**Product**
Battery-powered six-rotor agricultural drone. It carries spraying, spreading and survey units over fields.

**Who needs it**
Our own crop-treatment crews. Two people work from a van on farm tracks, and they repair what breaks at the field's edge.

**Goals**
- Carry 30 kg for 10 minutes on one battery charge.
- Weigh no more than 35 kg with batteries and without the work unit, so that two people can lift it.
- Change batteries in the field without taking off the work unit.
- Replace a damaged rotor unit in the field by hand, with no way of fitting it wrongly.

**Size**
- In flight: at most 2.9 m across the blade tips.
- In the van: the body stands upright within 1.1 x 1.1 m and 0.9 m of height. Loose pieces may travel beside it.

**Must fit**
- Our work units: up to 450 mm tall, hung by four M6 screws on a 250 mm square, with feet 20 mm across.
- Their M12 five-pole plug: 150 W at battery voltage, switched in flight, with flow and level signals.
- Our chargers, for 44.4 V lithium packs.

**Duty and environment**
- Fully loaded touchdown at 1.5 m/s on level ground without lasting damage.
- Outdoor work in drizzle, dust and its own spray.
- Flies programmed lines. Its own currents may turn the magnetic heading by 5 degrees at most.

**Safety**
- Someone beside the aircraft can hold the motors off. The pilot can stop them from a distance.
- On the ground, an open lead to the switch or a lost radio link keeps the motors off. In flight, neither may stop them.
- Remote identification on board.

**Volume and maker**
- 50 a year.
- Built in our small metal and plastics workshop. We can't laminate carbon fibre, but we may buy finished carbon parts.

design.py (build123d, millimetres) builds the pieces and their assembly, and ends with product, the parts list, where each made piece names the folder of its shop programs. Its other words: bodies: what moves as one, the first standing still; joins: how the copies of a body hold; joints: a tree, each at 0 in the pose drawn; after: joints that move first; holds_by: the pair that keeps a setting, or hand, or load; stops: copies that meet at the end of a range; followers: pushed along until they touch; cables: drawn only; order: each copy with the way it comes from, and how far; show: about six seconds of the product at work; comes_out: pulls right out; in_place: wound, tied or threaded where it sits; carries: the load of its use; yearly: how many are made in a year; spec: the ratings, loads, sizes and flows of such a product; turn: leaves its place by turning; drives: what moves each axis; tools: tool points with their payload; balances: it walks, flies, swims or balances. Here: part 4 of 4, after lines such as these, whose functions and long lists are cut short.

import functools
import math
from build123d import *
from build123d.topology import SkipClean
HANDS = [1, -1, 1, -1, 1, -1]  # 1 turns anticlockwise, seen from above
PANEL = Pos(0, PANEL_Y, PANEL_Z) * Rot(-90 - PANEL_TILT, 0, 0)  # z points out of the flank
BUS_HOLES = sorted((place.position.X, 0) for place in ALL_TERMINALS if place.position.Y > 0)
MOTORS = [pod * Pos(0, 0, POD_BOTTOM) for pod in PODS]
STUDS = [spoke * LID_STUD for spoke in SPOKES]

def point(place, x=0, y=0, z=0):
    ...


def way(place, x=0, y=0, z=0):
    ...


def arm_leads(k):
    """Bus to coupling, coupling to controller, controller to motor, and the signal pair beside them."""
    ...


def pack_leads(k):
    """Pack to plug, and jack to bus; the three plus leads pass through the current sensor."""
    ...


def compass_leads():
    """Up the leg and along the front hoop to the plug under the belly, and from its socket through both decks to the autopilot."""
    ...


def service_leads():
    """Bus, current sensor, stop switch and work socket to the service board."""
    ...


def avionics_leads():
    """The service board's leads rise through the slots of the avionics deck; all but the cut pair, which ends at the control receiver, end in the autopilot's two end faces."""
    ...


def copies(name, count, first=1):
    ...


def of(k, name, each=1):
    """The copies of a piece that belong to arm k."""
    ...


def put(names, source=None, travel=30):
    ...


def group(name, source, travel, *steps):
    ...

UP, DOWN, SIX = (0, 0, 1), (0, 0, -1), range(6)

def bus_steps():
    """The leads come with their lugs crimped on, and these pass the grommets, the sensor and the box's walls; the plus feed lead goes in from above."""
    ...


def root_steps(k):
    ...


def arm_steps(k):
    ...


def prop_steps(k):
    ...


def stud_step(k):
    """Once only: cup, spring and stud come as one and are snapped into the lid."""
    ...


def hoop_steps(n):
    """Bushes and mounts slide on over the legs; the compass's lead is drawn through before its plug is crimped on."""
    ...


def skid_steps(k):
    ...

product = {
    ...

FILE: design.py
    # Rails
    #   44.4 V (50.4 full), 210 A in loaded hover, 600 A for seconds: three fused packs in parallel, 8 AWG pairs, anti-spark plugs, two bus bars.
    #     Every lead ends in a crimped lug on an M5 terminal, sealed with grease, in the bus box.
    #   The service board hangs on the bus by an 18 AWG pair, with a 10 A fuse at the box and a surge clamp.
    #   5 V A and 5 V B, 1.7 A each: two regulators, each behind a 1 A fuse of its own, to the autopilot's two power ports.
    #   Work outlet, pack voltage, 4 A (180 W): a 5 A fuse of its own and a transistor switch that is off until the autopilot asks.
    # Loads
    #   Motors 1 to 6: a 120 A controller in each pod (105 A peak), twisted 10 AWG pair from the bus through the coupling's plug, three 12 AWG phases.
    #     Its signal pair runs from autopilot outputs 1 to 6 by the 14-way lead, the gate and the hub on the service board. No brakes, encoders or fans.
    #   Work unit: autopilot output 7 meters it and output 8 switches its supply, both through the gate; flow and level come back in the same leads.
    #   Current sensor and voltage divider: service board, then the autopilot's power port A.
    #   Satellite receiver, compass in the leg, telemetry radio, beacon: 5 V and data from the autopilot, a twin lead each.
    #   Control receiver: 5 V from either rail, by a 0.2 A resettable fuse on the service board, in the lead of its PERMIT and CUT outputs; data to the autopilot.
    # Stop: the gate passes the eight outputs while RUN = (START, or RUN and (switch closed and PERMIT, or AIRBORNE)) and not CUT.
    #   RUN is off at power-up. START is a pulse: with the gate shut, the switch closed, PERMIT on and CUT off for 1 s, CUT is pressed and released,
    #     and START follows 0.5 s later. If the switch or PERMIT drops out on the way, the sequence begins again.
    #   All four inputs are high when live and pulled low when not, so an open lead or a dead, booting or unlinked receiver can't start a motor.
    #   The autopilot's AIRBORNE only keeps an open gate open: in flight a lost contact or link is reported and the aircraft lands under power.
    #   CUT shuts the gate by two paths whatever the autopilot does. The switch's lamp shows RUN; the autopilot reads the gate and its inputs,
    #     and arms only after it has seen CUT shut the gate against AIRBORNE and the pilot has opened it again. It disarms whenever the gate shuts,
    #     so a second CUT, which can open the gate again, starts no motor. As on other multirotors there is no contactor: the pack plugs isolate all.
    "cables": [*[c for k in SIX for c in arm_leads(k)], *[c for k in range(3) for c in pack_leads(k)], *service_leads(), *avionics_leads(), *compass_leads()],
    "order": [
        put(["Lower deck-1"]), put(copies("Tray nut", 4), DOWN), put(copies("Grommet", 4) + copies("Oval grommet", 9), UP),
        put(copies("Gear plate", 4), DOWN),
        *group("bus", DOWN, 40, put(["Bus box-1"]), put(copies("Bus insert", 8), UP, 40), put(["Current sensor-1", "Feed fuse-1"], UP),
               *[step for n in (0, 1) for step in group(f"bar {n + 1}", UP, 40, put(of(n, "Bus bar")), put(of(n, "Terminal nut", len(BUS_HOLES)), DOWN))],
               put(copies("Bar screw", 4), UP, 40)),
        put(copies("Bus screw", 4), UP), put(["Battery tray-1"], UP), put(copies("Tray screw", 4), UP),
        put(copies("Battery pad", 2), UP), put(copies("Root clamp", 12), UP), put(copies("Clamp dowel", 6), UP, 40),
        *[step for k in SIX for step in root_steps(k)], put(copies("Root clamp", 12, 13), UP, 40),
        *group("upper deck", UP, 40, put(["Upper deck-1"]), put(copies("Standoff", 4), DOWN), put(copies("Grommet", 10, 5) + ["Edge trim-1"], UP),
               put(copies("Cable clip", 4), UP), put(copies("Pack jack", 3), DOWN),
               put(copies("Jack screw", 6), UP)),
        put(copies("Clamp bolt", 12) + copies("Gear bolt", 12), UP, 100), put(copies("Clamp nut", 24), DOWN), *bus_steps(),
        *group("belly", DOWN, 90, put(["Lower shell-1"]), put(copies("Post grommet", 8) + copies("Drain valve", 2) + copies("Vent", 2) + ["Compass socket-1"], DOWN),
               put(["Compass nut-1"], UP),
               *group("panel seat", way(PANEL, z=1), 30, put(["Panel block-1"]), put(copies("Panel insert", 3) + ["Panel gasket-1"], way(PANEL, z=1)))),
        put(copies("Seam strip", 6), UP, 50),
        *group("top", UP, 120, put(["Upper shell-1"]),
               *[step for k in SIX for step in group(f"nut block {k + 1}", way(STUDS[k], z=-1), 30, put(of(k, "Nut block")), put(of(k, "Lid receptacle"), way(STUDS[k], z=-1)))],
               put(["Lid gasket-1"], UP)),
        *group("panel", way(PANEL, z=1), 40, put(["Panel plate-1"]), put(["Arming switch-1", "Work socket-1"], way(PANEL, z=1)),
               put(copies("Panel nut", 2), way(PANEL, z=-1)), put(copies("Panel plug", 2), way(PANEL, z=-1))),

        put(copies("Panel screw", 3), way(PANEL, z=1)), put(copies("Belly post", 8), DOWN, 40), *hoop_steps(1), *hoop_steps(2),
        put(copies("Post screw", 8), DOWN, 60), put(["Compass plug-1"], DOWN), *skid_steps(0), *skid_steps(1),
        *[step for k in SIX for step in arm_steps(k)],
        {"put": ["Service board-1"], "path": [[0, 0, 10], [0, 15, 0], [0, 0, 70]]}, put(copies("Bridge post", 4), UP, 70),
        *group("avionics", UP, 30, put(["Avionics deck-1"]), put(copies("Damper", 4), UP), put(copies("Damper screw", 4, 5), DOWN),
               put(["Autopilot tray-1"], UP), put(copies("Damper screw", 4), UP),
               put(["Autopilot-1", "Satellite receiver-1", "Telemetry radio-1", "Control receiver-1", "Identification beacon-1"], UP)),
        put(copies("Bridge screw", 4), UP),
        *[step for k in SIX for step in prop_steps(k)],
        put(copies("Battery pack", 3), UP, 140), {"put": copies("Strap", 6), "in_place": "tied"}, put(copies("Pack plug", 3), UP, 70),
        put(["Lid-1"], UP, 70), *[stud_step(k) for k in SIX],
    ],
    "show": [
        {"move": {f"rotor {k + 1}": HANDS[k] * turn[k % 2] for k in SIX}, "seconds": 1.5, "steady": True}
        for turn in ((270, 270), (1080, 1080), (2160, 1620), (2880, 2520))],
    "spec": {
        "grams": 30000,  # 17.7 kg airframe and 12.3 kg of packs
        "size": [None, None, 805], "volts": 44.4, "watts": 9000, "run_hours": 0.17,
        "loads": [{"on": f"Motor plate-{k + 1}", "newtons": 196, "way": list(way(MOTORS[k], z=1)), "at": list(point(MOTORS[k]))} for k in (0, 1)],
    },
}
